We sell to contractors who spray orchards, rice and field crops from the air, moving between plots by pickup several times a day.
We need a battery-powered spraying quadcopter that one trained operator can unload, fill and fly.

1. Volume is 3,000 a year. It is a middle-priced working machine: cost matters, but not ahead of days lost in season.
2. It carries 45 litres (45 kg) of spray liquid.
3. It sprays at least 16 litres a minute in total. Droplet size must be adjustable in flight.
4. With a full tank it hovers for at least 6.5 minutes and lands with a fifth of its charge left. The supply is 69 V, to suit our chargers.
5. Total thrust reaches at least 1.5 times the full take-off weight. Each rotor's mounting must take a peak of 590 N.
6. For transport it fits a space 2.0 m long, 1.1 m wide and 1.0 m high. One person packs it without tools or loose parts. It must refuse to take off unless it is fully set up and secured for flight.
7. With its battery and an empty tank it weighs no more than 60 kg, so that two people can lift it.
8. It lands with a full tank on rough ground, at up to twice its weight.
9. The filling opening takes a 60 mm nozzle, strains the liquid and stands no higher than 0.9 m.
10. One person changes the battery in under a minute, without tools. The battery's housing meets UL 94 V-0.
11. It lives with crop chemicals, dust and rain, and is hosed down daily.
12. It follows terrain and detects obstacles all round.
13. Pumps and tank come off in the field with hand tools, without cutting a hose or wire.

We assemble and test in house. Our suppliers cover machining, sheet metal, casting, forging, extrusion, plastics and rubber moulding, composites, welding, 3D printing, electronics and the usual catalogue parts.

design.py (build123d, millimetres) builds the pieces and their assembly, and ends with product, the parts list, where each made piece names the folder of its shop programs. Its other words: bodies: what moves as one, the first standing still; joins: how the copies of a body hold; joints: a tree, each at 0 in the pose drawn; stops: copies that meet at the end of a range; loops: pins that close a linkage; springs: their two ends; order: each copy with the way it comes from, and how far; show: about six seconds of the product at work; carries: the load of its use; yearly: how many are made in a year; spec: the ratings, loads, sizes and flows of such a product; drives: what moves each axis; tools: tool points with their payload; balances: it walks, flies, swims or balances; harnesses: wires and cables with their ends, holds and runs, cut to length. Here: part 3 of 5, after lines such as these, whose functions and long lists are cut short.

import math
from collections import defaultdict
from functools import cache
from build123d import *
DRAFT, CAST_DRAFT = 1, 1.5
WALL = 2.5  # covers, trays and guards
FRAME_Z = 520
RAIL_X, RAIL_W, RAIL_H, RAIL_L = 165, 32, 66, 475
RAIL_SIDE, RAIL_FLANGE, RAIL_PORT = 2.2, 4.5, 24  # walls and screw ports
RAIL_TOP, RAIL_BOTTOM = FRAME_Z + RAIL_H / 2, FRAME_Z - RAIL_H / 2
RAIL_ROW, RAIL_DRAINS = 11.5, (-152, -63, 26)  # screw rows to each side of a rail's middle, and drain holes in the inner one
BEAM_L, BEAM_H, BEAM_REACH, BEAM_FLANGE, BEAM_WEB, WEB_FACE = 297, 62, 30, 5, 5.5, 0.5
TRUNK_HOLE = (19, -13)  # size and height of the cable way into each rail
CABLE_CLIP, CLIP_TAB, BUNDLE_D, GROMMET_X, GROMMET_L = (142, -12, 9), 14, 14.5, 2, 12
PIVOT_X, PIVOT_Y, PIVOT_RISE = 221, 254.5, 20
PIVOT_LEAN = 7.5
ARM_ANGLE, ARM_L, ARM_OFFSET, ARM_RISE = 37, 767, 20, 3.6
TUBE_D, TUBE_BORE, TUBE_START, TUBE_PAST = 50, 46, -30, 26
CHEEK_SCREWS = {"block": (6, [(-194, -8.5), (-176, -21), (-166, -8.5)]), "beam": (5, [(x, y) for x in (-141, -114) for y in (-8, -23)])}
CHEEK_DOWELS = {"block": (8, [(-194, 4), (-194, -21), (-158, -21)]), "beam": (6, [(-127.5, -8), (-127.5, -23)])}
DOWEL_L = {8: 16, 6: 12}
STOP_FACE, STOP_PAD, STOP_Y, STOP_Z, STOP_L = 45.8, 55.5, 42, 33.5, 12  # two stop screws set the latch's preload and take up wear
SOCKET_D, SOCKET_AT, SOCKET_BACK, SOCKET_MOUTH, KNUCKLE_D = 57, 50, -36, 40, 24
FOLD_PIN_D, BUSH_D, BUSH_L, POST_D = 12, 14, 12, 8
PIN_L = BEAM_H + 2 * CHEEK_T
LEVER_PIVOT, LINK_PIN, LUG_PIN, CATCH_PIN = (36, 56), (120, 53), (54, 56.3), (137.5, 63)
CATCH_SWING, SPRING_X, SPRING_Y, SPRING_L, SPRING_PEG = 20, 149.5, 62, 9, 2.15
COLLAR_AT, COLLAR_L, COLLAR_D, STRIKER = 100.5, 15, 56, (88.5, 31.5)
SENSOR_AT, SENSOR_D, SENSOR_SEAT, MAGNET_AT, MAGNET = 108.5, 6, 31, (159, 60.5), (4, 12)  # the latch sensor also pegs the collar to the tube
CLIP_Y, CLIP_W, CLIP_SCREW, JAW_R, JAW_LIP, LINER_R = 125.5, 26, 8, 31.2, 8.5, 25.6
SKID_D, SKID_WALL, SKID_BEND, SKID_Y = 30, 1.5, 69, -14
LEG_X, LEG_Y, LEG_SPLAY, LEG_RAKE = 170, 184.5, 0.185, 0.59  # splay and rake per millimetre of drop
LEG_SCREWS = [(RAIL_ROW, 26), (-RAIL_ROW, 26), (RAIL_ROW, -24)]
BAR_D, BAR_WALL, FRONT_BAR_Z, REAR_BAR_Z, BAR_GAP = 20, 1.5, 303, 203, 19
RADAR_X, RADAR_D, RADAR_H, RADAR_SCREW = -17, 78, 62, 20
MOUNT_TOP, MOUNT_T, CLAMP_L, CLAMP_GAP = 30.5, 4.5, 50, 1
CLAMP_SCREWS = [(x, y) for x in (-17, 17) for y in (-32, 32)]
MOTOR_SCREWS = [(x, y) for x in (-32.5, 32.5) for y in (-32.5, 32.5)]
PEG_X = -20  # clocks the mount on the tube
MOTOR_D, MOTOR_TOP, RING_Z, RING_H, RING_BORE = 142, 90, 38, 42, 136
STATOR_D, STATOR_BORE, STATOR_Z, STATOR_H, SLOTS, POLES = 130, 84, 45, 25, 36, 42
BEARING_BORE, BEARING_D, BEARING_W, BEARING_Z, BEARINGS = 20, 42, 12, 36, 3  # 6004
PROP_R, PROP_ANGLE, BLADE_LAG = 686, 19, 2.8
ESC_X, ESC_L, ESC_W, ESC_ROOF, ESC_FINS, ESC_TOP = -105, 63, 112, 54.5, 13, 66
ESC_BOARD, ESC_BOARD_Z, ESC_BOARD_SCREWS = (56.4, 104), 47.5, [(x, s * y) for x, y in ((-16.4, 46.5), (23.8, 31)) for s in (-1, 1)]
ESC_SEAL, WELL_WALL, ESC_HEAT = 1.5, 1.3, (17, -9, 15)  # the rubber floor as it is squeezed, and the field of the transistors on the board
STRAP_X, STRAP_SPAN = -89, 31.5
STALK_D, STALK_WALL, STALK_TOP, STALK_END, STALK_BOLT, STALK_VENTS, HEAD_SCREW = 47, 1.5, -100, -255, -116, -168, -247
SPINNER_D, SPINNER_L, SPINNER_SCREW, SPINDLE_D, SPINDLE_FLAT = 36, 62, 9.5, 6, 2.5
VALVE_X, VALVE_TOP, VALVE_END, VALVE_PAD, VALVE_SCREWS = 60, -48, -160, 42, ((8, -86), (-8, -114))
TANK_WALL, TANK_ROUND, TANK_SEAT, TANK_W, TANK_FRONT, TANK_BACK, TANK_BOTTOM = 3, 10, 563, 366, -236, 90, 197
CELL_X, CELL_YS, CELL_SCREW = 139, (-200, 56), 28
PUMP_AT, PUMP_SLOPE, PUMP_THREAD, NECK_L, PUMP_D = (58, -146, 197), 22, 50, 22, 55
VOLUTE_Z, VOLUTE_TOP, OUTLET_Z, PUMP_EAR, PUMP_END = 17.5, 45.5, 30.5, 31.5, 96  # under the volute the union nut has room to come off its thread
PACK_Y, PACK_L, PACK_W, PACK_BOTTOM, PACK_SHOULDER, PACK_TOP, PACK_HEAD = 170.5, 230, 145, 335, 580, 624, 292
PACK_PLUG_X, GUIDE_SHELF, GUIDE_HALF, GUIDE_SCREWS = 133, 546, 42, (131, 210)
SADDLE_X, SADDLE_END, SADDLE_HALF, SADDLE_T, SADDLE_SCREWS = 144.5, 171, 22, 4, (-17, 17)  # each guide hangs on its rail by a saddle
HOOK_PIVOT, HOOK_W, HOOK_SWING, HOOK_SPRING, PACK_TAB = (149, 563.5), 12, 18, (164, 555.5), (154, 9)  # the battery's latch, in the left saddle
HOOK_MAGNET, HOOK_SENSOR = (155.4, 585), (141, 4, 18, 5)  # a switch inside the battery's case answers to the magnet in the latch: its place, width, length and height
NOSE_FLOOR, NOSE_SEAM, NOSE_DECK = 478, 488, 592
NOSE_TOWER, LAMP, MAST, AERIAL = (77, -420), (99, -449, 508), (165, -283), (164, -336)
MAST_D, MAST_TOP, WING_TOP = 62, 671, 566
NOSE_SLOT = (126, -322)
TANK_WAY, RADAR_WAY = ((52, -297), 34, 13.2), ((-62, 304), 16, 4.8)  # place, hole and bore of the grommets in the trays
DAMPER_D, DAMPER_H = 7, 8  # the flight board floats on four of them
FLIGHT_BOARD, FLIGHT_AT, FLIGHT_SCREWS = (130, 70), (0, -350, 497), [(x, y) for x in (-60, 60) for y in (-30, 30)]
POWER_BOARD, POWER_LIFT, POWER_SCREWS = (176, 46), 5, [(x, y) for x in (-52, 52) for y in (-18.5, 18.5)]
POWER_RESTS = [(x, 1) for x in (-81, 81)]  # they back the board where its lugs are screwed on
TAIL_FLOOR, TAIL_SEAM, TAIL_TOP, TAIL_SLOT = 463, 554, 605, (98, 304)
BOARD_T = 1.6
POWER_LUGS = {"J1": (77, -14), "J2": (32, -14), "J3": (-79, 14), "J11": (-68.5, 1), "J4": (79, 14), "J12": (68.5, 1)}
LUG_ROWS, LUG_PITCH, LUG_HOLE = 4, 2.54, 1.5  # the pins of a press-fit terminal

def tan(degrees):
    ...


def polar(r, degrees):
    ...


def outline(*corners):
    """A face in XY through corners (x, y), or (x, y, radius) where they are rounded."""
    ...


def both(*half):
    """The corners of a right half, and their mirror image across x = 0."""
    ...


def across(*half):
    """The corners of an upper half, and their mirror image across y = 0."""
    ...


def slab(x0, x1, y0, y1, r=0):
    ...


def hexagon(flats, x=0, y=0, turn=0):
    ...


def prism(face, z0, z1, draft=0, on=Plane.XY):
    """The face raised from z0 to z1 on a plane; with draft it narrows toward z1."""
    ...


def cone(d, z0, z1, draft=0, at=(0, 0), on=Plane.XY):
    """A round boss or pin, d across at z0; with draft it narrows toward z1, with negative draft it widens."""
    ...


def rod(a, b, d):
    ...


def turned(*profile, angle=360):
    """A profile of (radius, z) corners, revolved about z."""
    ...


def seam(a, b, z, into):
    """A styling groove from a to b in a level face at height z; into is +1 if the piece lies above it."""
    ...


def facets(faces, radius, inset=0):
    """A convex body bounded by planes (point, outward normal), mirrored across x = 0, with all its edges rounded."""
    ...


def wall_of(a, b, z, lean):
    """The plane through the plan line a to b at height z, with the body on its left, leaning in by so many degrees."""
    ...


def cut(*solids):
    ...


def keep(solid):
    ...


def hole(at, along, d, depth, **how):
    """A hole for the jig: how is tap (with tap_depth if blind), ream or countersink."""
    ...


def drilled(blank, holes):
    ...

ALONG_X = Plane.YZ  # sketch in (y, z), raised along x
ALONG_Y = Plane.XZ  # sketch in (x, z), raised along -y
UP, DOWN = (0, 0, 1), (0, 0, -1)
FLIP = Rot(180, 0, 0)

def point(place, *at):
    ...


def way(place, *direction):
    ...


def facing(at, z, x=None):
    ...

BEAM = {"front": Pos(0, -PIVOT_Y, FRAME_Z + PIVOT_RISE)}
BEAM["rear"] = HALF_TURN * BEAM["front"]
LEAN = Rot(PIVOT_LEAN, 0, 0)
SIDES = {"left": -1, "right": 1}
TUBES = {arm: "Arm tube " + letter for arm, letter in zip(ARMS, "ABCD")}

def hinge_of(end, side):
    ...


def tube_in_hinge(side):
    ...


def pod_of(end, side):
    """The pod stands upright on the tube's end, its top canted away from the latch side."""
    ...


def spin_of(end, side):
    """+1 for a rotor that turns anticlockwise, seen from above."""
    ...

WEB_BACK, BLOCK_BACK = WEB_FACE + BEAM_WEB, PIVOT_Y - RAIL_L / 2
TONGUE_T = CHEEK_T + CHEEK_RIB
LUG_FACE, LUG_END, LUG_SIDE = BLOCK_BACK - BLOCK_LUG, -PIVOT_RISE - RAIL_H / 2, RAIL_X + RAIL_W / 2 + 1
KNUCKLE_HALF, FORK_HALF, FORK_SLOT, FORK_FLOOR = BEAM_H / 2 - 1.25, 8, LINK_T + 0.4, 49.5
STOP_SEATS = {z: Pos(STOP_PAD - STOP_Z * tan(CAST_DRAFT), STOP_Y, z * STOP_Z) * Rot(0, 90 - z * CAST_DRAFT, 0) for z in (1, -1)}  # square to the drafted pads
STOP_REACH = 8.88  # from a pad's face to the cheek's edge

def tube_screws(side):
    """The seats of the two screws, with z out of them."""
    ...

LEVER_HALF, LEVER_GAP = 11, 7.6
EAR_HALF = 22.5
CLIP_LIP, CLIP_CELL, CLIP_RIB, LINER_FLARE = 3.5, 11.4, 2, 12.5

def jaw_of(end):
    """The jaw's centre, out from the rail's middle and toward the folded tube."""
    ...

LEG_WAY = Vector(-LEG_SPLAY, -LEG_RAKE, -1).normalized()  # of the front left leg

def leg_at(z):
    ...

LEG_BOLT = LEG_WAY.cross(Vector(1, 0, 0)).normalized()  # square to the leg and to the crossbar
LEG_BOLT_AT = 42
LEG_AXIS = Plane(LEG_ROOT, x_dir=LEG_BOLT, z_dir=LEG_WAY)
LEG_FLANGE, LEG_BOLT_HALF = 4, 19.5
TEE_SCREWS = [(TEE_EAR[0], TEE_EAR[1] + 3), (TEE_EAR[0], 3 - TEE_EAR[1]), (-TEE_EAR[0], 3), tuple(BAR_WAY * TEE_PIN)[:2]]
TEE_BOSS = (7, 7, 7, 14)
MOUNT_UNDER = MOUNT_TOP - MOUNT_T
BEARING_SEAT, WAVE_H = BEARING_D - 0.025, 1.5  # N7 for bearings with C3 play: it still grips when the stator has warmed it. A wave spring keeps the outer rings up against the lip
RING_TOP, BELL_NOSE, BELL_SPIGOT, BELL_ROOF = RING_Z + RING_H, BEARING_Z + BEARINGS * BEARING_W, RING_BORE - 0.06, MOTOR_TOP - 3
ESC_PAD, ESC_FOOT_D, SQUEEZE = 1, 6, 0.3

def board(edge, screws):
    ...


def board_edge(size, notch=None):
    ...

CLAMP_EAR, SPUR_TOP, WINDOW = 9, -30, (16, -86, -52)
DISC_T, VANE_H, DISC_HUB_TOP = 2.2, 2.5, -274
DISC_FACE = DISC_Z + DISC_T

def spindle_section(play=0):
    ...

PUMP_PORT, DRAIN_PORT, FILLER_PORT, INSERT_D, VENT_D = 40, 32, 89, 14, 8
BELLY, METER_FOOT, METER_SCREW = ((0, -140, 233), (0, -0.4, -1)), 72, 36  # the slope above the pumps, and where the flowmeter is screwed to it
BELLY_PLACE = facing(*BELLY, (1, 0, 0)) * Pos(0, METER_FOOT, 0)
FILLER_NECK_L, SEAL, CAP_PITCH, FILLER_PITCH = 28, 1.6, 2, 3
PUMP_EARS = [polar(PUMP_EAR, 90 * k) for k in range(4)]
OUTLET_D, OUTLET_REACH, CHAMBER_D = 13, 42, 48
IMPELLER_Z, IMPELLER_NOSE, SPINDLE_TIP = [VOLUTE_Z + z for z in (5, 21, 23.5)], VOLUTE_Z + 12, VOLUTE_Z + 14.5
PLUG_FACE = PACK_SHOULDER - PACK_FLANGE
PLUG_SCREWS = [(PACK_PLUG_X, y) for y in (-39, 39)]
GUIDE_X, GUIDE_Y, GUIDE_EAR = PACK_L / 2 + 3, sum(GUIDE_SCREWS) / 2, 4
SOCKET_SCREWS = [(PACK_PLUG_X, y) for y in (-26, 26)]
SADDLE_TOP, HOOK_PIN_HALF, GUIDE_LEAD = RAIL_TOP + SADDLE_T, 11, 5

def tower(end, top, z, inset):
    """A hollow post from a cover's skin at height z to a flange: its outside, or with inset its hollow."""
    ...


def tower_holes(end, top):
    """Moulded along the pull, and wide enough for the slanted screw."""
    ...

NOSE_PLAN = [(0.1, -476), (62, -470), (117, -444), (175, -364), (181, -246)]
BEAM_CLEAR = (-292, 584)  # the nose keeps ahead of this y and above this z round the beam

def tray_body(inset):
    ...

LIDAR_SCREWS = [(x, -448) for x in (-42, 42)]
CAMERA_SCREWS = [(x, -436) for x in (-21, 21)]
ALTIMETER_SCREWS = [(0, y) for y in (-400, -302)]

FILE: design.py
SENSOR_PORTS = [(0, -428, 13), (0, -292, 13)]
LIDAR_Z, TOWER_TOP, NOSE_TOWERS = 500, 586, [(s * NOSE_TOWER[0], NOSE_TOWER[1]) for s in (-1, 1)]


def tray_lip():
    """Where the rim passes under the beam."""
    return prism(slab(-200, 200, -256, -240), NOSE_SEAM + 1, RAIL_BOTTOM - 1, DRAFT)


def make_nose_tray():
    floor, (fx, fy, fz) = NOSE_FLOOR + WALL, FLIGHT_AT
    with BuildPart() as piece:
        add(tray_body(0))
        cut(tray_body(WALL))
        cut(tray_lip())
        add(tower("front", False, NOSE_FLOOR + 1, 0))
        add([cone(12.6, TOWER_TOP, NOSE_FLOOR + 1, -DRAFT, at) for at in NOSE_TOWERS])
        add([cone(14, LIDAR_Z, NOSE_FLOOR + 1, -DRAFT, at) for at in LIDAR_SCREWS])
        add([cone(7.6, fz - DAMPER_H, NOSE_FLOOR + 1, -DRAFT, (fx + x, fy + y)) for x, y in FLIGHT_SCREWS])
        add([prism(slab(s * 108 - 0.9, s * 108 + 0.9, -410, -262), floor - 1, NOSE_SEAM - 2, DRAFT) for s in (-1, 1)])
        cut(*tower("front", False, NOSE_FLOOR - 1, WALL), *tower_holes("front", False))
        cut(*(cone(7.8, TOWER_TOP - 3, NOSE_FLOOR, -DRAFT, at) for at in NOSE_TOWERS), *(cone(3.9, TOWER_TOP, TOWER_TOP - 3, 0, at) for at in NOSE_TOWERS))
        cut(*(cone(9, LIDAR_Z - 3, NOSE_FLOOR, -DRAFT, at) for at in LIDAR_SCREWS), *(cone(4.4, LIDAR_Z, LIDAR_Z - 3, 0, at) for at in LIDAR_SCREWS))
        cut(*(cone(2.55, fz - DAMPER_H, floor + 0.5, 0.6, (fx + x, fy + y)) for x, y in FLIGHT_SCREWS))
        cut(*(cone(3.3, NOSE_FLOOR, floor, 0, at) for at in CAMERA_SCREWS + ALTIMETER_SCREWS), *(cone(d, NOSE_FLOOR, floor, 0, (x, y)) for x, y, d in SENSOR_PORTS))
        x, y = NOSE_SLOT
        cut(*(prism(slab(s * (x + e) - w, s * (x + e) + w, y - 14, y + 14, 5), NOSE_FLOOR, floor) for s in (-1, 1) for e, w in ((-3, 12), (21, 6), (36, 5.5))))  # hose way and vents
        cut(cone(TANK_WAY[1], NOSE_FLOOR, floor, 0, TANK_WAY[0]))
        for s in (-1, 1):  # the crease ahead of the vents, the frame round the camera, and the flats that lead to the screws
            for line in (((30, -331), (75, -333), (125, -339), (168, -347)), ((28, -417), (36, -436), (30, -455), (16, -462))):
                cut(*(seam((s * a[0], a[1]), (s * b[0], b[1]), NOSE_FLOOR, 1) for a, b in zip(line, line[1:])))
            flats = (((91, -296, 1), (101, -296, 1), (104, -254, 1), (88, -254, 1)), ((69, -428, 7), (85, -428, 7), (85, -398, 1), (69, -412, 4)))
            cut(*(prism(outline(*((s * u, v, r) for u, v, r in flat)), NOSE_FLOOR, NOSE_FLOOR + 0.5, 20) for flat in flats))
    return piece.part


DECK_RAMP = ((0, -335, NOSE_DECK), (0, -0.49, 1))
HOOD_PLAN = [(78, -461, 25), (130, -420, 25), (158, -340, 14), (131, -304, 10), (131, -240, 8)]


def hood_plan(inset):
    shift = [(0.4, 1), (0.85, 0.55), (1.1, 0), (1, -0.3), (1, -1)]
    return outline(*both(*((x - inset * u, y + inset * v, max(r - inset * (1 if k != 3 else -1), 2)) for k, ((x, y, r), (u, v)) in enumerate(zip(HOOD_PLAN, shift)))))


@cache
def collar_body(inset):
    """The dark part of the nose, without its wings and masts."""
    sides = [wall_of(a, b, NOSE_SEAM, 2) for a, b in zip(NOSE_PLAN, NOSE_PLAN[1:])]
    bevels = [wall_of((117, -444), (175, -364), 530, 22)]
    return facets([*sides, *bevels, DECK_RAMP, ((0, 0, NOSE_DECK), UP), ((0, -244, 0), (0, 1, 0)), ((0, 0, 460), DOWN)], 6, inset)


def collar_extras(inset):
    """The wings that cover the harnesses, the masts, and the pillars of the aerials."""
    low = NOSE_SEAM - 4 - inset
    wing = prism(slab(inset - 199, 199 - inset, inset - 324, BEAM_CLEAR[0] + 40, 6 - inset), low, WING_TOP - inset, DRAFT)
    masts = [cone(MAST_D - 2 * inset, WING_TOP - 5 - inset, MAST_TOP - inset, 1.5, (s * MAST[0], MAST[1])) for s in (-1, 1)]
    pillars = [cone(23 - 2 * inset, low, NOSE_DECK + 1 - inset, 0.6, (s * AERIAL[0], AERIAL[1])) for s in (-1, 1)]
    return [wing, *masts, *pillars]


def beam_clearance():
    return prism(slab(-230, 230, BEAM_CLEAR[0], -200), NOSE_SEAM - 2, BEAM_CLEAR[1], DRAFT)


def hood_opening():
    return prism(hood_plan(11), 515, 600) & prism(slab(-200, 200, -500, -290, 1), 510, 610)


def lidar_notch():
    return prism(slab(-79, 79, -500, -432), LIDAR_Z + 3, 640, -DRAFT)


LAMP_WAY, LAMP_D, AERIAL_STUD, ANTENNA_STUD = Vector(26, -55, 0).normalized(), 28, 6, 12


def lamp_place(side):
    """On the front facet of the nose, with z out of it."""
    normal = (LAMP_WAY + Vector(0, 0, tan(2))).normalized()
    at = Vector(LAMP) - normal * (Vector(LAMP) - Vector(*NOSE_PLAN[1], NOSE_SEAM)).dot(normal)
    return facing((SIDES[side] * at.X, at.Y, at.Z), (SIDES[side] * normal.X, normal.Y, normal.Z))


NOSE_HOLES = [hole(point(lamp_place(side), 0, 0, 1), way(lamp_place(side), 0, 0, -1), LAMP_D - 6, 5) for side in SIDES]


@cache
def nose_moulding():
    with BuildPart() as piece:
        for skin in (collar_body(0), *collar_extras(0)):
            add(skin)
        for room in (collar_body(WALL), *collar_extras(WALL)):
            cut(room)
        split(bisect_by=Plane.XY.offset(NOSE_SEAM))
        cut(beam_clearance(), lidar_notch(), hood_opening())
        add(tower("front", True, NOSE_DECK - 1, 0))
        cut(*tower("front", True, NOSE_DECK + 1, WALL), *tower_holes("front", True))
        for s in (-1, 1):
            cut(cone(ANTENNA_STUD + 0.3, MAST_TOP, MAST_TOP - WALL, 0, (s * MAST[0], MAST[1])), cone(AERIAL_STUD + 0.3, NOSE_DECK + 1, NOSE_DECK - 3, 0.6, (s * AERIAL[0], AERIAL[1])))
    return piece.part


def make_nose_frame():
    return drilled(nose_moulding(), NOSE_HOLES)


# y, height of the crown, half width of its flat band, height at x = 175
HOOD_ROWS = [(-480, 580, 58, 556), (-440, 600, 64, 571), (-390, 631, 70, 590), (-320, 661, 72, 604), (-230, 680, 60, 606)]


@cache
def hood_body(inset):
    sections = [Plane.XZ.offset(-y) * outline(*both((175, 500), (175, edge - 1.25 * inset), (band, top - 1.12 * inset, 30))).outer_wire() for y, top, band, edge in HOOD_ROWS]
    plan = Solid.make_loft([Pos(0, 0, z) * hood_plan(inset + lean).outer_wire() for z, lean in ((505, -3), (690, 9))], ruled=True)
    return Solid.make_loft(sections) & plan


def hood_window():
    return prism(outline(*both((80, 515), (78, 556), (66, 581, 10))), 490, 434, 0, ALONG_Y)


@cache
def make_nose_cover():
    with BuildPart() as piece:
        add(hood_body(0))
        cut(hood_body(WALL))
        add([cone(8, TOWER_TOP, 640, -0.6, at) & hood_body(1) for at in NOSE_TOWERS])
        cut(*(cone(2.9, TOWER_TOP, TOWER_TOP + 16, 0.6, at) for at in NOSE_TOWERS))
        cut(deck_below(), hood_window())
    return piece.part


def deck_below():
    (_, y, z), (_, slope, _) = DECK_RAMP
    return prism(outline((-520, 400), (-200, 400), (-200, z), (y, z), (-520, z + (y + 520) * slope)), -250, 250, 0, ALONG_X) - prism(slab(-100, 100, -440, -400), TOWER_TOP, 700)


TAIL_PLAN = [(190, 142), (190, 275), (165, 312), (115, 335), (0.1, 340)]


@cache
def tail_body(inset):
    sides = [wall_of(a, b, TAIL_SEAM, 5) for a, b in zip(TAIL_PLAN, TAIL_PLAN[1:])]
    shape = facets([*sides, ((0, 0, TAIL_TOP), UP), ((0, 143, TAIL_SEAM), (0, -1, 0.55)), ((0, 0, 500), DOWN)], 16, inset)
    return shape.split(Plane.XY.offset(TAIL_SEAM - bool(inset)), Keep.TOP)


def battery_bay():
    x, y = PACK_HEAD / 2 + 2, PACK_Y + PACK_W / 2 + 4.5
    return prism(slab(-x, x, 60, y, 18), 500, 630, -DRAFT).fuse(prism(slab(-PACK_TAB[0] - 19, 0, PACK_Y - 11, PACK_Y + 11, 3), 500, 630, -DRAFT))  # the notch is for the latch


def make_tail_cover():
    with BuildPart() as piece:
        add(tail_body(0))
        cut(tail_body(WALL))
        add(tower("rear", True, TAIL_TOP - 1, 0))
        cut(*tower("rear", True, TAIL_TOP + 1, WALL), *tower_holes("rear", True), battery_bay())
    return piece.part


TAIL_CLEAR = 292


def tail_tray_body(inset):
    plan = both((197 - inset, 262), (197 - inset, 316 - inset, 5 - inset), (160, 316 - inset), (150, 309 - inset), (95, 326 - inset, 80), )
    return prism(outline(*plan), TAIL_SEAM - 0.3 + bool(inset), TAIL_FLOOR + inset, DRAFT)


def tail_tray_notch():
    """Clear of the beam and the cheeks; only the middle of the floor reaches under the beam."""
    return [prism(slab(-220, 220, 240, TAIL_CLEAR), 560, TAIL_FLOOR + WALL + 0.01, DRAFT), *(prism(slab(s * 105.5, s * 220, 240, TAIL_CLEAR - 1), 560, 455, 0.6) for s in (-1, 1))]


def make_tail_tray():
    x, y = TAIL_SLOT
    with BuildPart() as piece:
        add(tail_tray_body(0))
        cut(tail_tray_body(WALL), *tail_tray_notch())
        add(tower("rear", False, TAIL_FLOOR, 0))
        cut(*tower("rear", False, TAIL_FLOOR - 1, WALL), *tower_holes("rear", False))
        cut(*(prism(slab(s * x - 14, s * x + 14, y - 9, y + 9, 6), TAIL_FLOOR, TAIL_FLOOR + WALL) for s in (-1, 1)), cone(RADAR_WAY[1], TAIL_FLOOR, TAIL_FLOOR + WALL, 0, RADAR_WAY[0]))
        cut(prism(outline(*both((74, 260), (62, 272))), TAIL_FLOOR, TAIL_FLOOR + WALL + 0.1), *(prism(slab(s * 82, s * 85, 268, 278, 1.4), TAIL_FLOOR, TAIL_FLOOR + WALL + 0.1) for s in (-1, 1)))
        cut(seam((0, 274), (0, 322), TAIL_FLOOR, 1), *(seam((s * 182, 294), (s * 166, 313), TAIL_FLOOR, 1) for s in (-1, 1)))
    return piece.part


def make_flight_board():
    return board(board_edge(FLIGHT_BOARD), FLIGHT_SCREWS)


def make_power_board():
    with BuildPart() as piece:
        add(board(board_edge(POWER_BOARD), POWER_SCREWS))
        with Locations(*POWER_LUGS.values()), GridLocations(LUG_PITCH, LUG_PITCH, LUG_ROWS, LUG_ROWS):
            Hole(LUG_HOLE / 2)
    return piece.part


# ---------------------------------------------------------------- bought parts

def tube(outer, inner, z0, z1):
    with BuildPart() as piece:
        add(cone(outer, z0, z1))
        cut(cone(inner, z0, z1))
    return piece.part


def screw(standard):
    """ISO4762, ISO7380, ISO10642, ISO4026 and TAPPING screws, from their names."""
    kind, size = standard.split()
    d, length = map(float, size.lstrip("M").split("x"))
    r, lead = d / 2, min(0.12 * d, 0.6)
    shank = [(0, -length), (0.1 * d, -length), (r, 0.8 * d - length)] if kind == "TAPPING" else [(0, -length), (r - lead, -length), (r, lead - length)]
    head, high = {"ISO4762": ({3: 5.5, 4: 7, 5: 8.5, 6: 10}.get(d), d), "ISO7380": ({6: 10.5, 8: 14}.get(d, 1.9 * d), 0.55 * d), "ISO10642": (2.24 * d, 0), "ISO4026": (d, 0), "TAPPING": (1.9 * d, 0.83 * d)}[kind]
    crown = {"ISO4762": [(r, 0), (head / 2, 0), (head / 2, 0.9 * high), (0.45 * head, high)], "ISO10642": [(r, -0.62 * d), (head / 2, 0)], "ISO4026": [(r, 0)],
             "ISO7380": [(r, 0), (head / 2, 0), (head / 2, 0.15 * high), (0.45 * head, 0.4 * high), (0.21 * head, high)], "TAPPING": [(r, 0), (head / 2, 0), (head / 2, 0.55 * high), (0.33 * head, high)]}[kind]
    with BuildPart() as piece:
        add(turned(*shank, *crown, (0, high)))
        if kind == "TAPPING":
            cut(*(Rot(0, 0, a) * prism(slab(-0.5 * d, 0.5 * d, -0.1 * d, 0.1 * d), high, 0.35 * high) for a in (0, 90)))
        else:
            cut(prism(hexagon({"ISO4762": 0.8, "ISO4026": 0.5}.get(kind, 0.6) * d), high, high - 0.4 * d))
    return piece.part


NUTS = {"ISO10511 M4": (7, 3.2, 5), "ISO7040 M5": (8, 4.7, 6.2), "ISO7040 M10": (16, 8.4, 11.4), "ISO4035 M5": (8, 2.5, 0), "ISO4035 M6": (10, 3.2, 0), "ISO4035 M12": (18, 6, 0)}


def nut(standard):
    flats, high, collar = NUTS[standard]
    with BuildPart() as piece:
        add(prism(hexagon(flats), 0, high))
        if collar:
            add(cone(0.94 * flats, high, collar, 15))
        cut(cone(float(standard.split("M")[1]), 0, 12))
    return piece.part


def dowel(standard):
    d, length = map(float, standard.split()[1].split("x"))
    with BuildPart() as piece:
        add(cone(d, 0, length))
        chamfer(piece.edges().filter_by(GeomType.CIRCLE), 0.1 * d)
    return piece.part


def make_arm_tube(end, side):
    """Its holes set the rotor's cant and the collar's place, so each arm has its own."""
    root = pod_of(end, side).inverse() * hinge_of(end, side)
    with BuildPart() as piece:
        add(cone(TUBE_D, SOCKET_AT + TUBE_START - ARM_L, TUBE_PAST, on=ALONG_X))
        cut(cone(TUBE_BORE, -ARM_L, TUBE_PAST, on=ALONG_X), cone(5.2, 0, TUBE_D, 0, (PEG_X, 0)))
        cut(*(root * seat * cone(5.1, 0, -12) for seat in tube_screws(side)), root * sensor_place(side) * cone(SENSOR_D + 0.1, 0, -12))
    return piece.part


SENSOR_L = 15


def sensor_place(side):
    return tube_in_hinge(side) * Pos(SENSOR_AT, SENSOR_SEAT, 0) * Rot(-90, 0, 0)


def make_latch_sensor():
    """It answers to the magnet in the catch, while that is home."""
    with BuildPart() as piece:
        add(prism(hexagon(8), 0, 3))
        add(cone(SENSOR_D, 0, -SENSOR_L))
    return piece.part


def make_catch_magnet():
    with BuildPart() as piece:
        add(cone(MAGNET[0], 0, MAGNET[1]))
    return piece.part


def make_fold_bush():
    with BuildPart() as piece:
        add(turned((FOLD_PIN_D / 2, 1), (10, 1), (10, 0), (BUSH_D / 2, 0), (BUSH_D / 2, 1.6 - BUSH_L), (BUSH_D / 2 - 0.2, 1 - BUSH_L), (FOLD_PIN_D / 2, 1 - BUSH_L)))
    return piece.part


def make_wave_spring():
    """As it is fitted; it is 3 high when free."""
    t, steps = 0.4, 12
    crest = lambda k: (WAVE_H - t) * (k % 2)
    wave = [(44 * k / steps - 22, crest(k // 2)) for k in range(steps + 1)]
    with BuildPart() as piece:
        add(prism(outline(*wave, *((x, z + t) for x, z in wave[::-1])), -25, 25, 0, ALONG_Y))
        keep(tube(41, 36.5, -1, WAVE_H + 1))
    return piece.part


def make_stator_stack():
    tooth = across((44, 1.9), (62.6, 1.9), (63.2, 4.3), (STATOR_D / 2 - 0.15, 4.3))
    with BuildPart() as piece:
        add(tube(93, STATOR_BORE, STATOR_Z, STATOR_Z + STATOR_H))
        add([Rot(0, 0, 360 * k / SLOTS) * prism(outline(*tooth), STATOR_Z, STATOR_Z + STATOR_H) for k in range(SLOTS)])
    return piece.part


def make_windings():
    low, high = STATOR_Z - 5, STATOR_Z + STATOR_H + 5
    coil = prism(slab(-3.9, 3.9, low, high, 3), 47.5, 62.4, 0, ALONG_X) - prism(slab(-1.9, 1.9, STATOR_Z, STATOR_Z + STATOR_H), 40, 70, 0, ALONG_X)
    with BuildPart() as piece:
        add(tube(104, 94, low - 1, low + 2))  # the wires that link the coils
        add([Rot(0, 0, 360 * k / SLOTS) * coil for k in range(SLOTS)])
    return piece.part


def make_magnet_ring():
    with BuildPart() as piece:
        add(tube(MOTOR_D, RING_BORE, RING_Z, RING_TOP))
        add([Rot(0, 0, 360 * k / POLES) * prism(slab(STATOR_D / 2 + 0.6, RING_BORE / 2 + 0.5, -4, 4), STATOR_Z, STATOR_Z + STATOR_H) for k in range(POLES)])
    return piece.part


SPINDLE_SEAT = 12


def make_atomizer_motor():
    with BuildPart() as piece:
        add(cone(SPINNER_D, STALK_END, STALK_END + SPINNER_L))
        chamfer(piece.edges().filter_by(GeomType.CIRCLE), 0.8)
        cut(cone(SPINDLE_D + 0.06, STALK_END, STALK_END + SPINDLE_SEAT + 0.2), *(cone(3, STALK_END, STALK_END + 7, 0, (x, 0)) for x in (-SPINNER_SCREW, SPINNER_SCREW)))
    return piece.part


def make_atomizer_spindle():
    with BuildPart() as piece:
        add(cone(SPINDLE_D, STALK_END + SPINDLE_SEAT, DISC_HUB_TOP + 1))
        add(prism(spindle_section(), DISC_HUB_TOP + 1, DISC_FACE))
        cut(cone(3, DISC_FACE, DISC_FACE + 8))
    return piece.part


VALVE_BODY, VALVE_SOCKET = 26, -89


def make_valve():
    """Its origin lies on its foot, level with the tube's axis."""
    x = VALVE_X - VALVE_PAD
    with BuildPart() as piece:
        add(prism(slab(0, VALVE_BODY, -13.5, 13.5, 3), -122, -78))
        for end, s in ((VALVE_TOP, -1), (VALVE_END, 1)):
            add(Pos(x, 0, 0) * turned((0, end), (7, end), (10.5, end + s * 6), (10.5, end + s * 22), (8, end + s * 22), (8, end + s * 40), (0, end + s * 40)))  # hose nuts
        add([cone(17, VALVE_BODY - 1, VALVE_BODY + 13, 0, (0, -100), ALONG_X), cone(9, -100, VALVE_SOCKET, 0, (VALVE_BODY + 8, 0))])  # coil, and its socket
        cut(cone(5, VALVE_TOP, VALVE_END, 0, (x, 0)), *(cone(4.4, 0, VALVE_BODY, 0, at, ALONG_X) for at in VALVE_SCREWS))
    return piece.part


PUMP_FLANGE, PUMP_SPIGOT, PUMP_SOCKET = 4, 3.7, (PUMP_D / 2 + 0.5, 78)
RING_BORE_D, RING_CORD, RING_GROOVE = 44, 2, (44.8, 2.7)  # the O-ring is squeezed by a fifth against the volute


def make_pump_ring():
    with BuildPart() as piece:
        Torus((RING_BORE_D + RING_CORD) / 2, RING_CORD / 2)
    return piece.part

def make_pump_motor():
    face, lip, (root, width) = VOLUTE_TOP - PUMP_SPIGOT, CHAMBER_D / 2 - 0.25, RING_GROOVE
    with BuildPart() as piece:
        add(turned((0, face), (lip, face), (lip, VOLUTE_TOP - width), (root / 2, VOLUTE_TOP - width), (root / 2, VOLUTE_TOP), (PUMP_D / 2, VOLUTE_TOP), (PUMP_D / 2, PUMP_END, 2),
                   (7, PUMP_END), (7, PUMP_END - 2), (0, PUMP_END - 2)))
        add([Rot(0, 0, 90 * k) * prism(slab(24, PUMP_EAR + 4, -4, 4, 3.5), VOLUTE_TOP, VOLUTE_TOP + PUMP_FLANGE) for k in range(1, 4)])
        add([Rot(0, 0, 45 + 90 * k) * prism(slab(25, PUMP_D / 2 + 1.5, -3.5, 3.5, 1), VOLUTE_TOP, PUMP_END - 4) for k in range(4)])  # ribs over its tie screws
        add([rod((0, s * 20, PUMP_SOCKET[1]), (0, s * PUMP_SOCKET[0], PUMP_SOCKET[1]), 14) for s in (-1, 1)])  # the upper boss takes the socket
        cut(cone(SPINDLE_D + 0.06, face, VOLUTE_TOP + 9.2), *(cone(3.8, VOLUTE_TOP, VOLUTE_TOP + PUMP_FLANGE, 0, at) for at in PUMP_EARS[1:]))
        cut(*(cone(5, PUMP_END, PUMP_END - 1.5, 0, polar(19, 45 + 90 * k)) for k in range(4)))
    return piece.part


def make_pump_spindle():
    with BuildPart() as piece:
        add(cone(SPINDLE_D, VOLUTE_TOP + 9, IMPELLER_Z[2] + 0.5))
        add(prism(spindle_section(), IMPELLER_Z[2] + 0.5, SPINDLE_TIP))
        cut(cone(3, SPINDLE_TIP, SPINDLE_TIP + 8))
    return piece.part


METER_PLACE = facing((0, *PUMP_AT[1:]), (0, *polar(1, 180 + PUMP_SLOPE)), (1, 0, 0))  # y points up, away from the floor
METER_TOP, METER_SIDE, METER_SOCKET = (15, 78, 58), (39, 54, 44), (0, 54, 69)
ELBOW_X, ELBOW_D, ELBOW_BORE, ELBOW_GRIP, METER_INLET, METER_EAR = 9.5, 17, OUTLET_D - 0.6, 10, OUTLET_Z + 13, 3


def make_flowmeter():
    """Two channels; its foot is screwed to the tank's belly."""
    turn = METER_INLET + ELBOW_GRIP + 9
    with BuildPart() as piece:
        add(prism(slab(-27, 27, 38, 70, 5), 27, 66))
        add(rod((*METER_SOCKET[:2], 60), METER_SOCKET, 11))
        foot = METER_PLACE.inverse() * BELLY_PLACE
        add([foot * prism(slab(-METER_SCREW - 7, METER_SCREW + 7, -7, 7, 6), 2, 2 + METER_EAR), foot * prism(slab(-22, 22, -7, 7), 2, 16)])
        cut(*(foot * cone(6.5, 0, 6, 0, (x, 0)) for x in (-METER_SCREW, METER_SCREW)))
        for s in (-1, 1):
            x = s * ELBOW_X
            add([rod((x, 0, METER_INLET), (x, 0, turn + 7), OUTLET_D), rod((x, 0, turn), (x, 44, turn - 5), OUTLET_D - 1)])
            add([rod((s * METER_TOP[0], 66, METER_TOP[2]), (s * METER_TOP[0], *METER_TOP[1:]), 13), rod((s * 25, *METER_SIDE[1:]), (s * METER_SIDE[0], *METER_SIDE[1:]), 14)])
            cut(rod((x, 0, METER_INLET), (x, 0, turn), 8))
    return piece.part


def make_pump_elbow():
    """In the pump's frame; it is drawn as slim as it is before it is pushed on."""
    knee = Vector(PUMP_AT[0] - ELBOW_X, 0, OUTLET_Z)
    ends = [(OUTLET_REACH - ELBOW_GRIP, 0, OUTLET_Z), (knee.X, 0, METER_INLET + ELBOW_GRIP)]
    with BuildPart() as piece:
        for d, mode in ((ELBOW_D, Mode.ADD), (ELBOW_BORE, Mode.SUBTRACT)):
            add([rod(end, knee + (knee - Vector(end)).normalized() * d, d).split(Plane(knee, z_dir=(-k, 0, -k)), Keep.TOP) for end, k in zip(ends, (1, -1))], mode=mode)
    return piece.part


def make_load_cell():
    """A beam held at both ends; its origin lies on the rail's top, x toward the tank."""
    reach, top = RAIL_X - CELL_X, TANK_SEAT - 2 - RAIL_TOP
    with BuildPart() as piece:
        add(prism(outline(*across((-16, 35, 3), (17, 35, 6), (reach + 9, 9, 6))), 1.5, 6))
        add([prism(slab(-16, 16, s * 21, s * 34, 3), 0, 1.5) for s in (-1, 1)])
        add([cone(16, 6, top, 0, (reach, 0)), cone(16, -1, 1.5, 0, (reach, 0))])
        cut(cone(6.5, -1, top, 0, (reach, 0)), *(cone(4.4, 0, 6, 0, (-RAIL_ROW, y)) for y in (-CELL_SCREW, CELL_SCREW)))
    return piece.part


def make_tank_insert():
    with BuildPart() as piece:
        add(turned((3, -2), (12, -2), (12, 0), (INSERT_D / 2 - 0.05, 0), (INSERT_D / 2 - 0.05, 13), (0, 13), (0, 10), (3, 10)))
    return piece.part


def make_vent_valve():
    """It lets air in as the tank empties, and no liquid out; its origin lies on the cap's top. Its bill is drawn shut."""
    r = VENT_D / 2
    with BuildPart() as piece:
        add(turned((r - 1, 1), (r + 1.5, 1), (r + 1.5, 0), (r, 0), (r, -3), (r + 0.7, -3), (r, -5), (r, -15), (0, -15), (0, -5), (r - 1, -5)))
        keep(prism(outline(*both((0.6, -15), (r, -7), (r + 2, -5), (r + 2, 1))), -r - 2, r + 2, 0, ALONG_X))  # the bill
    return piece.part


def make_filler_basket():
    """It hangs on the ledge in the neck. Its mesh is drawn closed"""
    z, depth = 3.26 - FILLER_NECK_L, 90
    with BuildPart() as piece:
        add(turned((47, z), (47, z + 2), (40.9, z + 2), (34.4, z - depth + 1), (0, z - depth + 1), (0, z - depth), (35.4, z - depth), (41.9, z)))
    return piece.part


CELLS, CELL_PITCH, CELL_TOP = 18, 12.3, 556


def make_cell_stack():
    """Pouch cells in series under their management board, with its electronic switch."""
    half, floor = CELLS * CELL_PITCH / 2, PACK_BOTTOM + 3
    with BuildPart() as piece:
        add(prism(slab(-half + 2, half - 2, -64, 64), floor, CELL_TOP + 8))
        add([prism(slab(x + 0.3, x + CELL_PITCH - 0.3, -68.5, 68.5, 4), floor, CELL_TOP) for x in (k * CELL_PITCH - half for k in range(CELLS))])
        add(prism(slab(-100, 50, -55, 28, 3), CELL_TOP + 8, CELL_TOP + 22))
    return piece.part


PLUG_NOSE, PLUG_BLADES = (7, 18, 14), (-9, 9)  # half width, half length and depth of the shroud


def make_pack_plug():
    """The live contacts lie out of reach in its slots."""
    w, l, depth = PLUG_NOSE
    with BuildPart() as piece:
        add(prism(slab(PACK_PLUG_X - 9, PACK_PLUG_X + 9, -44, 44, 3), PACK_SHOULDER, PACK_SHOULDER + 18))
        add(prism(slab(PACK_PLUG_X - 7.8, PACK_PLUG_X + 7.8, -27.8, 27.8, 2), PACK_SHOULDER, PLUG_FACE))
        add(prism(slab(PACK_PLUG_X - w, PACK_PLUG_X + w, -l, l, 3), PLUG_FACE, PLUG_FACE - depth))
        chamfer(piece.edges().group_by(Axis.Z)[0], 1.5)
        cut(*(prism(slab(PACK_PLUG_X - 1.3, PACK_PLUG_X + 1.3, y - 5.4, y + 5.4), PLUG_FACE - depth, PLUG_FACE) for y in PLUG_BLADES))
        cut(*(cone(3, PACK_SHOULDER, PACK_SHOULDER + 7, 0, at) for at in PLUG_SCREWS))
    return piece.part


def make_pack_socket():
    """Its cup floats on its flange, and finds the plug's shroud before the blades enter."""
    (w, l, depth), rim = PLUG_NOSE, PLUG_FACE - 2
    floor, cup = rim - depth, slab(PACK_PLUG_X - w - 0.3, PACK_PLUG_X + w + 0.3, -l - 0.3, l + 0.3, 3)
    with BuildPart() as piece:
        add(prism(slab(PACK_PLUG_X - 10, PACK_PLUG_X + 10, -31, 31, 3), GUIDE_SHELF, GUIDE_SHELF + 4))
        add(prism(slab(PACK_PLUG_X - 10, PACK_PLUG_X + 10, -22, 22, 3), GUIDE_SHELF + 4, rim))
        cut(prism(cup, floor, rim), prism(cup, rim - 3, rim, -30))
        add([prism(slab(PACK_PLUG_X - 1, PACK_PLUG_X + 1, y - 5, y + 5), floor, rim - 1) for y in PLUG_BLADES])
        cut(*(cone(3.8, GUIDE_SHELF, GUIDE_SHELF + 4, 0, at) for at in SOCKET_SCREWS))
    return piece.part


def make_hook_sensor():
    """It answers to the magnet in the battery's latch, while that is home."""
    _, width, length, high = HOOK_SENSOR
    with BuildPart() as piece:
        add(prism(slab(-width / 2, width / 2, -length / 2, length / 2, 1), 0, high))
    return piece.part


def make_power_button():
    with BuildPart() as piece:
        add(turned((0, -16), (6, -16), (6, 0), (8, 0), (7.5, 1.6), (5, 1.6), (5, 2.2), (0, 2.2)))
    return piece.part


LIDAR_TOP, LIDAR_BACK = 579, -428


def make_lidar():
    window = [(76, LIDAR_BACK - 8), (77, -458), (57, -466), (55, -474, 4), (25, -478.5, 150)]
    with BuildPart() as piece:
        add(prism(outline(*both(*window)), LIDAR_Z + 3.5, LIDAR_TOP) & prism(outline(*both((77.5, 500), (76, 555), (64.5, LIDAR_TOP, 10))), 490, 400, 0, ALONG_Y))
        add(prism(slab(-52, 52, -462, LIDAR_BACK + 20, 5), LIDAR_Z, 562))
        cut(*(cone(4, LIDAR_Z, LIDAR_Z + 9, 0, at) for at in LIDAR_SCREWS))
    return piece.part


def make_camera():
    y = CAMERA_SCREWS[0][1]
    with BuildPart() as piece:
        add(prism(slab(-30, 30, y - 18, y + 18, 12), NOSE_FLOOR, NOSE_FLOOR - 14, 6))
        add(prism(slab(-24, 24, y - 15, y + 14, 9), NOSE_FLOOR - 14, NOSE_FLOOR - 50, 4))
        fillet(piece.edges().group_by(Axis.Z)[0], 5)
        add(rod((0, y, NOSE_FLOOR - 28), (0, y - 17, NOSE_FLOOR - 33), 20))  # lens
        cut(*(cone(3, NOSE_FLOOR, NOSE_FLOOR - 8, 0, at) for at in CAMERA_SCREWS))
    return piece.part


def make_altimeter():
    with BuildPart() as piece:
        add(prism(slab(-27, 27, -416, -285, 3), NOSE_FLOOR, NOSE_FLOOR - 17, 5))
        cut(*(cone(3, NOSE_FLOOR, NOSE_FLOOR - 8, 0, at) for at in ALTIMETER_SCREWS))
    return piece.part


def make_radar():
    with BuildPart() as piece:
        add(turned((0, 0), (RADAR_D / 2, 0, 2), (RADAR_D / 2, -RADAR_H, 4), (0, -RADAR_H)))
        cut(*(cone(4, 0, -10, 0, (0, y)) for y in (-RADAR_SCREW, RADAR_SCREW)))
    return piece.part


def make_lamp():
    with BuildPart() as piece:
        add(turned((0, -14), (LAMP_D / 2 - 3.1, -14), (LAMP_D / 2 - 3.1, 0), (LAMP_D / 2, 0), (LAMP_D / 2, 1.5), (LAMP_D / 2 - 3, 3), (0, 3.5)))
    return piece.part


def make_satellite_antenna():
    with BuildPart() as piece:
        add(turned((0, -12), (ANTENNA_STUD / 2, -12), (ANTENNA_STUD / 2, 0), (24.5, 0), (23, 44, 3), (0, 44)))
    return piece.part


def make_aerial():
    with BuildPart() as piece:
        add(turned((0, -9), (AERIAL_STUD / 2, -9), (AERIAL_STUD / 2, 0), (6.5, 0), (6, 54, 4), (0, 54)))
    return piece.part


def make_cable_bush():
    r = TRUNK_HOLE[0] / 2
    with BuildPart() as piece:
        add(turned((r - 1, 1), (r + 1, 1), (r + 1, 0), (r + 0.02, 0), (r + 0.02, -16), (r - 1, -16)))
    return piece.part


def split_grommet(hole_d, bore):
    """Its origin lies on the tray's underside."""
    r = hole_d / 2
    with BuildPart() as piece:
        add(turned((bore / 2, -2), (r + 2, -2, 0.8), (r + 2, 0), (r, 0), (r, WALL), (r + 1.5, WALL), (r, WALL + 2), (bore / 2, WALL + 2)))
    return piece.part


CLIP_FOOT = 2


def make_cable_clip():
    """Its origin lies under its screw."""
    centre = (CLIP_TAB, WEB_FACE - CABLE_CLIP[1])
    with BuildPart() as piece:
        add(cone(BUNDLE_D + 3.6, -5, 5, 0, centre, ALONG_X))
        add(prism(outline((-5, 0), (CLIP_TAB + 2, 0), (CLIP_TAB + 2, 5), (CLIP_TAB - 5, 5), (CLIP_TAB - 8, CLIP_FOOT), (-5, CLIP_FOOT)), -5, 5, 0, ALONG_X))
        cut(cone(BUNDLE_D, -5, 5, 0, centre, ALONG_X), cone(4.4, 0, CLIP_FOOT))
    return piece.part


DAMPER_STUD = 6


def make_damper():
    r = DAMPER_D / 2
    with BuildPart() as piece:
        add(turned((0, -DAMPER_STUD), (1.5, -DAMPER_STUD), (1.5, 0), (r, 0), (r, 1), (r - 1, 2.5), (r, DAMPER_H - 4), (r, DAMPER_H), (1.5, DAMPER_H), (1.5, DAMPER_H - 4.5), (0, DAMPER_H - 4.5)))
    return piece.part


BOOT_D, BOOT_H = 16.4, 15


def make_terminal_boot():
    """It is filled with silicone and pressed over a tightened lug."""
    with BuildPart() as piece:
        add(cone(BOOT_D, 0, BOOT_H))
        cut(cone(BOOT_D - 2, 0, BOOT_H - 1), prism(slab(0, BOOT_D, -5, 5), 0, BOOT_H - 1))
    return piece.part


def make_vent_membrane():
    with BuildPart() as piece:
        add(cone(7, 0, 0.3))
    return piece.part


def make_thermal_pad():
    with BuildPart() as piece:
        add(prism(slab(ESC_X - ESC_HEAT[0], ESC_X + ESC_HEAT[0], -ESC_HEAT[2], -ESC_HEAT[1]), ESC_BOARD_Z, ESC_BOARD_Z + ESC_PAD))
    return piece.part


def gasket(inner, outer):
    """2 thick: it is drawn a fifth into the neck, as it is squeezed."""
    return tube(outer, inner, SEAL - 2, SEAL)


# ---------------------------------------------------------------- putting it together

PLACES, BODIES, JOINS, COPY = defaultdict(list), defaultdict(list), [], {}
BODIES["frame"] = []


class Bench(list):
    """Steps of assembly. Each piece is placed in the frame `at`, and comes from `come`, a direction of its own."""

    def __init__(self, body="frame", at=Location()):
        super().__init__()
        self.body, self.at = body, at

    def place(self, name, where, body=None):
        PLACES[name].append(self.at * where)
        BODIES[body or self.body].append(copy := f"{name}-{len(PLACES[name])}")
        return copy

    def step(self, copies, direction, travel):
        self.append({"put": copies, "from": [round(v, 5) for v in direction], "travel": travel} if self else {"put": copies})

    def put(self, name, where=Location(), come=UP, travel=60, body=None, join=None):
        copy = self.place(name, where, body)
        self.step([copy], way(self.at * where, *come), travel)
        if join:
            JOINS.append([copy, *join])
        return copy

    def screws(self, name, places, body=None, come=UP):
        """Like parts that go in side by side."""
        copies = [self.place(name, where, body) for where in places]
        self.step(copies, way(self.at * places[0], *come), 15 + float(name.split("x")[-1]) if name.startswith(("Screw", "Bolt")) else 20)
        return copies

    def lead(self, copy, *moves):
        """Fits a part that goes round a corner; the moves lead from its place outward."""
        self.append({"put": [copy], "path": [[round(v, 3) for v in move] for move in moves]})

    def take(self, name, other, direction, travel):
        """Fits what was built aside on another bench."""
        self.append({"group": name, "steps": other})
        self.append({"put": ["@" + name], "from": [round(v, 5) for v in direction], "travel": travel})


def above(points, z):
    return [Pos(x, y, z) for x, y in points]


def below(points, z):
    return [Pos(x, y, z) * FLIP for x, y in points]


def locked(screws, part):
    """Thread locker, on the screws of parts that turn. The other screws in metal come with a locking patch, which no join lists"""
    JOINS.extend([screw, part, "glue"] for screw in screws)


def power_board_place(end):
    return BEAM[end] * Pos(0, WEB_FACE - POWER_LIFT, 0) * Rot(90, 0, 0)


def fit_cheeks(bench, end, top):
    face = bench.at.inverse() * BEAM[end] * LEAN * Rot(0, 0 if top > 0 else 180, 0) * Pos(0, 0, BEAM_H / 2)
    for letter, s in zip("AB" if top > 0 else "CD", (1, -1)):
        COPY[end, "left" if s * top > 0 else "right", "cheek", top] = bench.put("Cheek " + letter, face, (0, -1, 0), 110)
        for part, (d, places) in CHEEK_DOWELS.items():
            pins = bench.screws(f"Dowel {d}x{DOWEL_L[d]}", [face * Pos(s * x, y, TONGUE_T - DOWEL_L[d]) for x, y in places])
            JOINS.extend([pin, COPY[end + " beam"] if part == "beam" else COPY[end, "block", s * top], "press"] for pin in pins)
        for (size, places), length in zip(CHEEK_SCREWS.values(), (16, 12)):
            bench.screws(f"Screw M{size}x{length}", [face * Pos(s * x, y, TONGUE_T) for x, y in places])


def build_beam(end):
    """The outer cheeks join beam and corner blocks; the inner ones follow once the rails are bolted on."""
    bench = Bench(at=BEAM[end])
    beam = COPY[end + " beam"] = bench.put("Beam")
    for name, s in (("Corner block A", 1), ("Corner block B", -1)):
        COPY[end, "block", s] = bench.put(name, come=(-s, 0, 0))
        bench.put("Cable bush", Pos(-s * RAIL_X, BLOCK_BACK, TRUNK_HOLE[1]) * Rot(-90, 0, 0), travel=25, join=(COPY[end, "block", s], "press"))
    fit_cheeks(bench, end, 1)
    on = BEAM[end].inverse() * power_board_place(end)
    bench.screws("Board spacer", [on * p for p in above(POWER_SCREWS, -POWER_LIFT)])
    JOINS.extend([rest, beam, "glue"] for rest in bench.screws("Board rest", [on * p for p in above(POWER_RESTS, -POWER_LIFT)]))
    COPY[end, "power"] = bench.put("Power board" if end == "front" else "Rear power board", on, (0, -tan(PIVOT_LEAN), 1))
    bench.screws("Screw M3x10", [on * p for p in above(POWER_SCREWS, BOARD_T)])
    for side, s in SIDES.items():
        on = Pos(s * CABLE_CLIP[0], WEB_FACE, CABLE_CLIP[2] - CLIP_TAB) * Rot(90, 0, 0)
        COPY[end, side, "cable clip"] = bench.put("Cable clip", on)
        bench.screws("Screw M4x6", [on * Pos(0, 0, CLIP_FOOT)])
    return bench


def build_frame(bench):
    bench.extend(build_beam("front"))
    for side, s in SIDES.items():
        COPY[side, "rail"] = bench.put(side.title() + " rail", Pos(s * RAIL_X, 0, FRAME_Z), (0, 1, 0))
    for end in BEAM:
        if end == "rear":
            bench.take("rear beam", build_beam(end), (0, 1, 0), 60)
        for name, y, z in (("Bolt M8x35", WEB_FACE, RAIL_PORT), ("Bolt M8x25", LUG_FACE, -RAIL_PORT)):
            bench.screws(name, [BEAM[end] * Pos(s * RAIL_X, y, z - PIVOT_RISE) * Rot(90, 0, 0) for s in (-1, 1)])
        fit_cheeks(bench, end, -1)
    for side, s in SIDES.items():
        for end, high, level in (("front", 1, "Upper"), ("rear", -1, "Lower")):
            on = facing((s * RAIL_X, high * CLIP_Y, FRAME_Z), (0, 0, high), (s, 0, 0))
            clip = bench.put(level + " stowage clip", on, (1, 0, 0))
            COPY[end, side, "liner"] = bench.put(level + " jaw liner", on * Pos(jaw_of(end).X, 0, jaw_of(end).Y), (0, 1, 0), join=(clip, "glue"))
            rows = [(RAIL_ROW, y) for y in (-CLIP_SCREW, CLIP_SCREW)]
            for places in (above(rows, RAIL_H / 2 + CLIP_LIP), below(rows, -RAIL_H / 2 - CLIP_LIP)):
                bench.screws("Screw M4x8", [on * p for p in places])
        for k, y in enumerate(CELL_YS):
            on = facing((s * RAIL_X, y, RAIL_TOP), UP, (-s, 0, 0))
            COPY[side, "cell", k] = bench.put("Load cell", on)
            bench.screws("Screw M4x10", [on * p for p in above([(-RAIL_ROW, e) for e in (-CELL_SCREW, CELL_SCREW)], 6)])


def build_bay(bench):
    for side, s in SIDES.items():
        on = facing((0, GUIDE_Y, 0), UP, (s, 0, 0))
        COPY[side, "guide"] = bench.put("Battery guide", on, (-1, 0, 0))
        bench.screws("Screw M4x8", [on * p for p in above([(RAIL_X - RAIL_ROW, y) for y in SADDLE_SCREWS], SADDLE_TOP)])
        bench.screws("Screw M4x8", [on * p for p in below([(RAIL_X - RAIL_ROW, y - GUIDE_Y) for y in GUIDE_SCREWS], RAIL_BOTTOM - GUIDE_EAR)])
    COPY["socket"] = bench.put("Battery socket", Pos(0, GUIDE_Y, 0))
    bench.screws("Screw 2.9x13", [Pos(0, GUIDE_Y, 0) * p for p in above(SOCKET_SCREWS, GUIDE_SHELF + 4)])


def mirrored(place, x=1, y=1):
    """The same place on the other side or at the other end of a skid, for a part that is round."""
    scale = lambda v: Vector(v.X * x, v.Y * y, v.Z)
    return facing(scale(place.position), scale(way(place, *UP)))


def build_gear(bench):
    for side, s in SIDES.items():
        loop = Bench(at=Pos(0, SKID_Y, 0) * Rot(0, 0, 0 if s < 0 else 180))
        COPY[side, "skid"] = loop.put("Skid")
        seats = []
        for name, e in (("Leg socket A", 1), ("Leg socket B", -1)):
            seat = Pos(-RAIL_X, -e * LEG_Y, RAIL_BOTTOM)
            loop.put(name, seat * Rot(0, 0, 0 if e > 0 else 180), (-e * LEG_WAY.X, -LEG_WAY.Y, -LEG_WAY.Z), 70)
            across_leg = lambda x: mirrored(facing(LEG_AXIS.from_local_coords((x, 0, LEG_BOLT_AT)), LEG_BOLT * x), 1, e)
            loop.screws("Screw M5x50", [seat * across_leg(-LEG_BOLT_HALF)])
            loop.screws("Nut M5", [seat * across_leg(LEG_BOLT_HALF)])
            seats += [loop.at * seat * p for p in below([(x, e * y) for x, y in LEG_SCREWS], -LEG_FLANGE)]
        bench.take(side + " skid", loop, DOWN, 80)
        bench.screws("Screw M4x8", seats)
    for end, z, turn in (("front", FRONT_BAR_Z, 0), ("rear", REAR_BAR_Z, 180)):
        gear, leg = Pos(0, SKID_Y, 0) * Rot(0, 0, turn), leg_at(z)
        through = Vector(1, 0, 0).cross(LEG_WAY).normalized()
        tees = [gear * facing((s * leg.X, leg.Y, z), through * -s, Vector(s * LEG_WAY.X, LEG_WAY.Y, LEG_WAY.Z).cross(through * s)) for s in (1, -1)]
        for tee, name, s in zip(tees, ("Tee half A", "Tee half B"), (1, -1)):
            bench.put(name, tee, (0, 0, s))
        COPY[end, "bar"] = bench.put(end.title() + " crossbar", gear * Pos(0, leg.Y, z), tuple(through))
        for tee, name, s in zip(tees, ("Tee half B", "Tee half A"), (-1, 1)):
            bench.put(name, tee, (0, 0, s), join=(COPY["left" if (s < 0) == (end == "front") else "right", "skid"], "clamp"))
            for at, boss, size in zip(TEE_SCREWS, TEE_BOSS, ("M4x20", "M4x20", "M4x20", "M4x35")):
                bench.screws("Screw " + size, [tee * Pos(*at, s * boss) * Rot(90 - 90 * s, 0, 0)])
            bench.screws("Nut M4", [tee * Pos(*at, -s * boss) * Rot(90 + 90 * s, 0, 0) for at, boss in zip(TEE_SCREWS, TEE_BOSS)])
    COPY["radar"] = bench.put("Radar", RADAR_PLACE * Pos(0, 0, -BAR_D / 2), DOWN)
    bench.put("Radar saddle", RADAR_PLACE, join=(COPY["rear", "bar"], "clamp"))
    bench.screws("Screw M4x12", [RADAR_PLACE * p for p in above([(0, y) for y in (-RADAR_SCREW, RADAR_SCREW)], 4.5 - BAR_D / 2)])


RADAR_PLACE = Pos(RADAR_X, SKID_Y - leg_at(REAR_BAR_Z).Y, REAR_BAR_Z)


def rotor_of(end, side):
    """The hub as it stands, with x along its blades."""
    pod = pod_of(end, side)
    along = Vector(polar(1, 270 + spin_of(end, side) * PROP_ANGLE))
    return pod * Rot(0, 0, math.degrees(math.atan2(along.dot(way(pod, 0, 1, 0)), along.dot(way(pod, 1, 0, 0)))))


def build_drive(name, end, side):
    """Motor and mount."""
    pod, arm, rotor = pod_of(end, side), name + " arm", name + " rotor"
    drive = Bench(arm, pod)
    base = drive.put("Motor base")
    stator = [drive.place(part, Location()) for part in ("Stator stack", "Stator windings")]
    drive.step(stator, way(pod, *UP), 50)
    JOINS.append([stator[0], base, "glue"])
    for k in reversed(range(BEARINGS)):
        at = Pos(0, 0, BEARING_Z + k * BEARING_W)
        rings = [drive.place("Bearing outer ring", at), drive.place("Bearing inner ring", at, rotor)]
        drive.step(rings, way(pod, *DOWN), 60)
        JOINS.append([rings[0], base, "press"])
    bell = Bench(rotor, rotor_of(end, side))
    cap = COPY[name, "bell"] = bell.put("Bell")
    shaft = bell.put("Shaft", travel=70, join=(cap, "press"))
    ring = bell.put("Magnet ring", come=DOWN, join=(cap, "glue"))
    drive.take(name + " bell", bell, way(pod, *UP), 70)
    drive.screws("Shaft washer", [Pos(0, 0, BEARING_Z) * FLIP], rotor)
    locked(drive.screws("Bolt M8x16", [Pos(0, 0, BEARING_Z - 2) * FLIP], rotor), shaft)
    drive.put("Wave spring", Pos(0, 0, BEARING_Z - WAVE_H), DOWN, 20)
    mount = drive.put("Motor mount", come=DOWN)
    drive.screws("Screw M5x10", below(MOTOR_SCREWS, MOUNT_UNDER))
    COPY[name, "stator"], COPY[name, "windings"], COPY[name, "ring"], COPY[name, "mount"] = *stator, ring, mount
    return drive


ESC_PLACE = Pos(ESC_X, 0, ESC_BOARD_Z) * FLIP


def build_arm(bench, end, side):
    name, hinge, pod = f"{end} {side}", hinge_of(end, side), pod_of(end, side)
    tube_at, arm = hinge * tube_in_hinge(side), Bench(name + " arm")
    socket = COPY[name, "socket"] = arm.put("Root socket " + ("A" if side == "left" else "B"), hinge)
    for top in (Location(), FLIP):
        arm.put("Fold bush", hinge * top * Pos(0, 0, KNUCKLE_HALF), join=(socket, "press"))
    boom = COPY[name, "tube"] = arm.put(TUBES[end, side], pod, (1, 0, 0), 90, join=(socket, "glue"))
    for seat in tube_screws(side):
        arm.screws("Screw M5x8", [hinge * seat])
    collar = arm.put("Latch collar", tube_at * Pos(COLLAR_AT, 0, 0), (1, 0, 0), 700, join=(boom, "glue"))
    COPY[name, "sensor"] = arm.put("Latch sensor", hinge * sensor_place(side), travel=20)
    link = hinge * Pos(*LUG_PIN) * Rot(0, 0, math.degrees(math.atan2(LINK_PIN[1] - LUG_PIN[1], LINK_PIN[0] - LUG_PIN[0])))
    arm.put("Latch link", link, (0, 1, 0), body=name + " link")
    arm.put("Dowel 5x16", hinge * Pos(*LUG_PIN, -FORK_HALF), join=(socket, "press"))
    for z, seat in STOP_SEATS.items():
        COPY[name, "stop", z] = arm.put("Setscrew M5x12", hinge * seat * Pos(0, 0, STOP_L - STOP_REACH), travel=20)
        arm.put("Locknut M5", hinge * seat, travel=10)
    COPY[name, "grommet"] = arm.put("Grommet", pod * Pos(GROMMET_X, 0, 0) * Rot(0, 90, 0), join=(boom, "press"))
    arm.take(name + " drive", build_drive(name, end, side), way(pod, *UP), 80)
    bracket = COPY[name, "bracket"] = arm.put("Atomizer bracket", pod, DOWN, join=(boom, "clamp"))
    JOINS.append([COPY[name, "mount"], boom, "clamp"])
    arm.screws("Screw M5x20", [pod * p for p in below(CLAMP_SCREWS, -CLAMP_GAP - CLAMP_EAR)])
    arm.put("Tube strap", pod * Pos(STRAP_X, 0, 0) * FLIP, join=(boom, "clamp"))
    arm.screws("Screw M4x12", [pod * p for p in below([(STRAP_X, y) for y in (-STRAP_SPAN, STRAP_SPAN)], -3.5)])
    bench.take(name + " arm", arm, way(hinge, 1, 0, 0), 80)

    lever = Bench(name + " lever", hinge)
    handle = COPY[name, "lever"] = lever.put("Latch lever")
    COPY[name, "spring"] = lever.put("Catch spring", Pos(SPRING_X, SPRING_Y + SPRING_L, 0) * Rot(90, 0, 0))
    COPY[name, "catch"] = lever.put("Catch", come=(0, -1, 0), body=name + " catch")
    lever.put("Pin 4x22", Pos(*CATCH_PIN, -LEVER_HALF), join=(handle, "press"))
    lever.put("Catch magnet", Pos(*MAGNET_AT, -MAGNET[1] / 2), travel=20, body=name + " catch", join=(COPY[name, "catch"], "glue"))
    for at, pin, bolt in (((0, 0), "Fold pin", "Bolt M8x12"), (LEVER_PIVOT, "Lever post", "Screw M5x8")):
        if at == LEVER_PIVOT:
            bench.take(name + " lever", lever, way(hinge, 0, 1, 0), 50)
        bench.put(pin, hinge * Pos(*at), (0, 0, 1 if way(hinge, *UP).Z > 0 else -1), 90)
        for top in (Location(), FLIP):
            bench.screws(bolt, [hinge * Pos(*at) * top * Pos(0, 0, PIN_L / 2)])
    bench.put("Dowel 5x20", hinge * Pos(*LINK_PIN, -10), body=name + " lever", join=(handle, "press"))
    COPY[name, "striker"] = bench.put("Striker pin", tube_at * Pos(*STRIKER, -EAR_HALF), body=name + " arm", join=(collar, "press"))


VALVE_PLACE = Pos(VALVE_PAD + 1, 0, SPUR_TOP) * Rot(0, 0.6, 0) * Pos(0, 0, -SPUR_TOP)
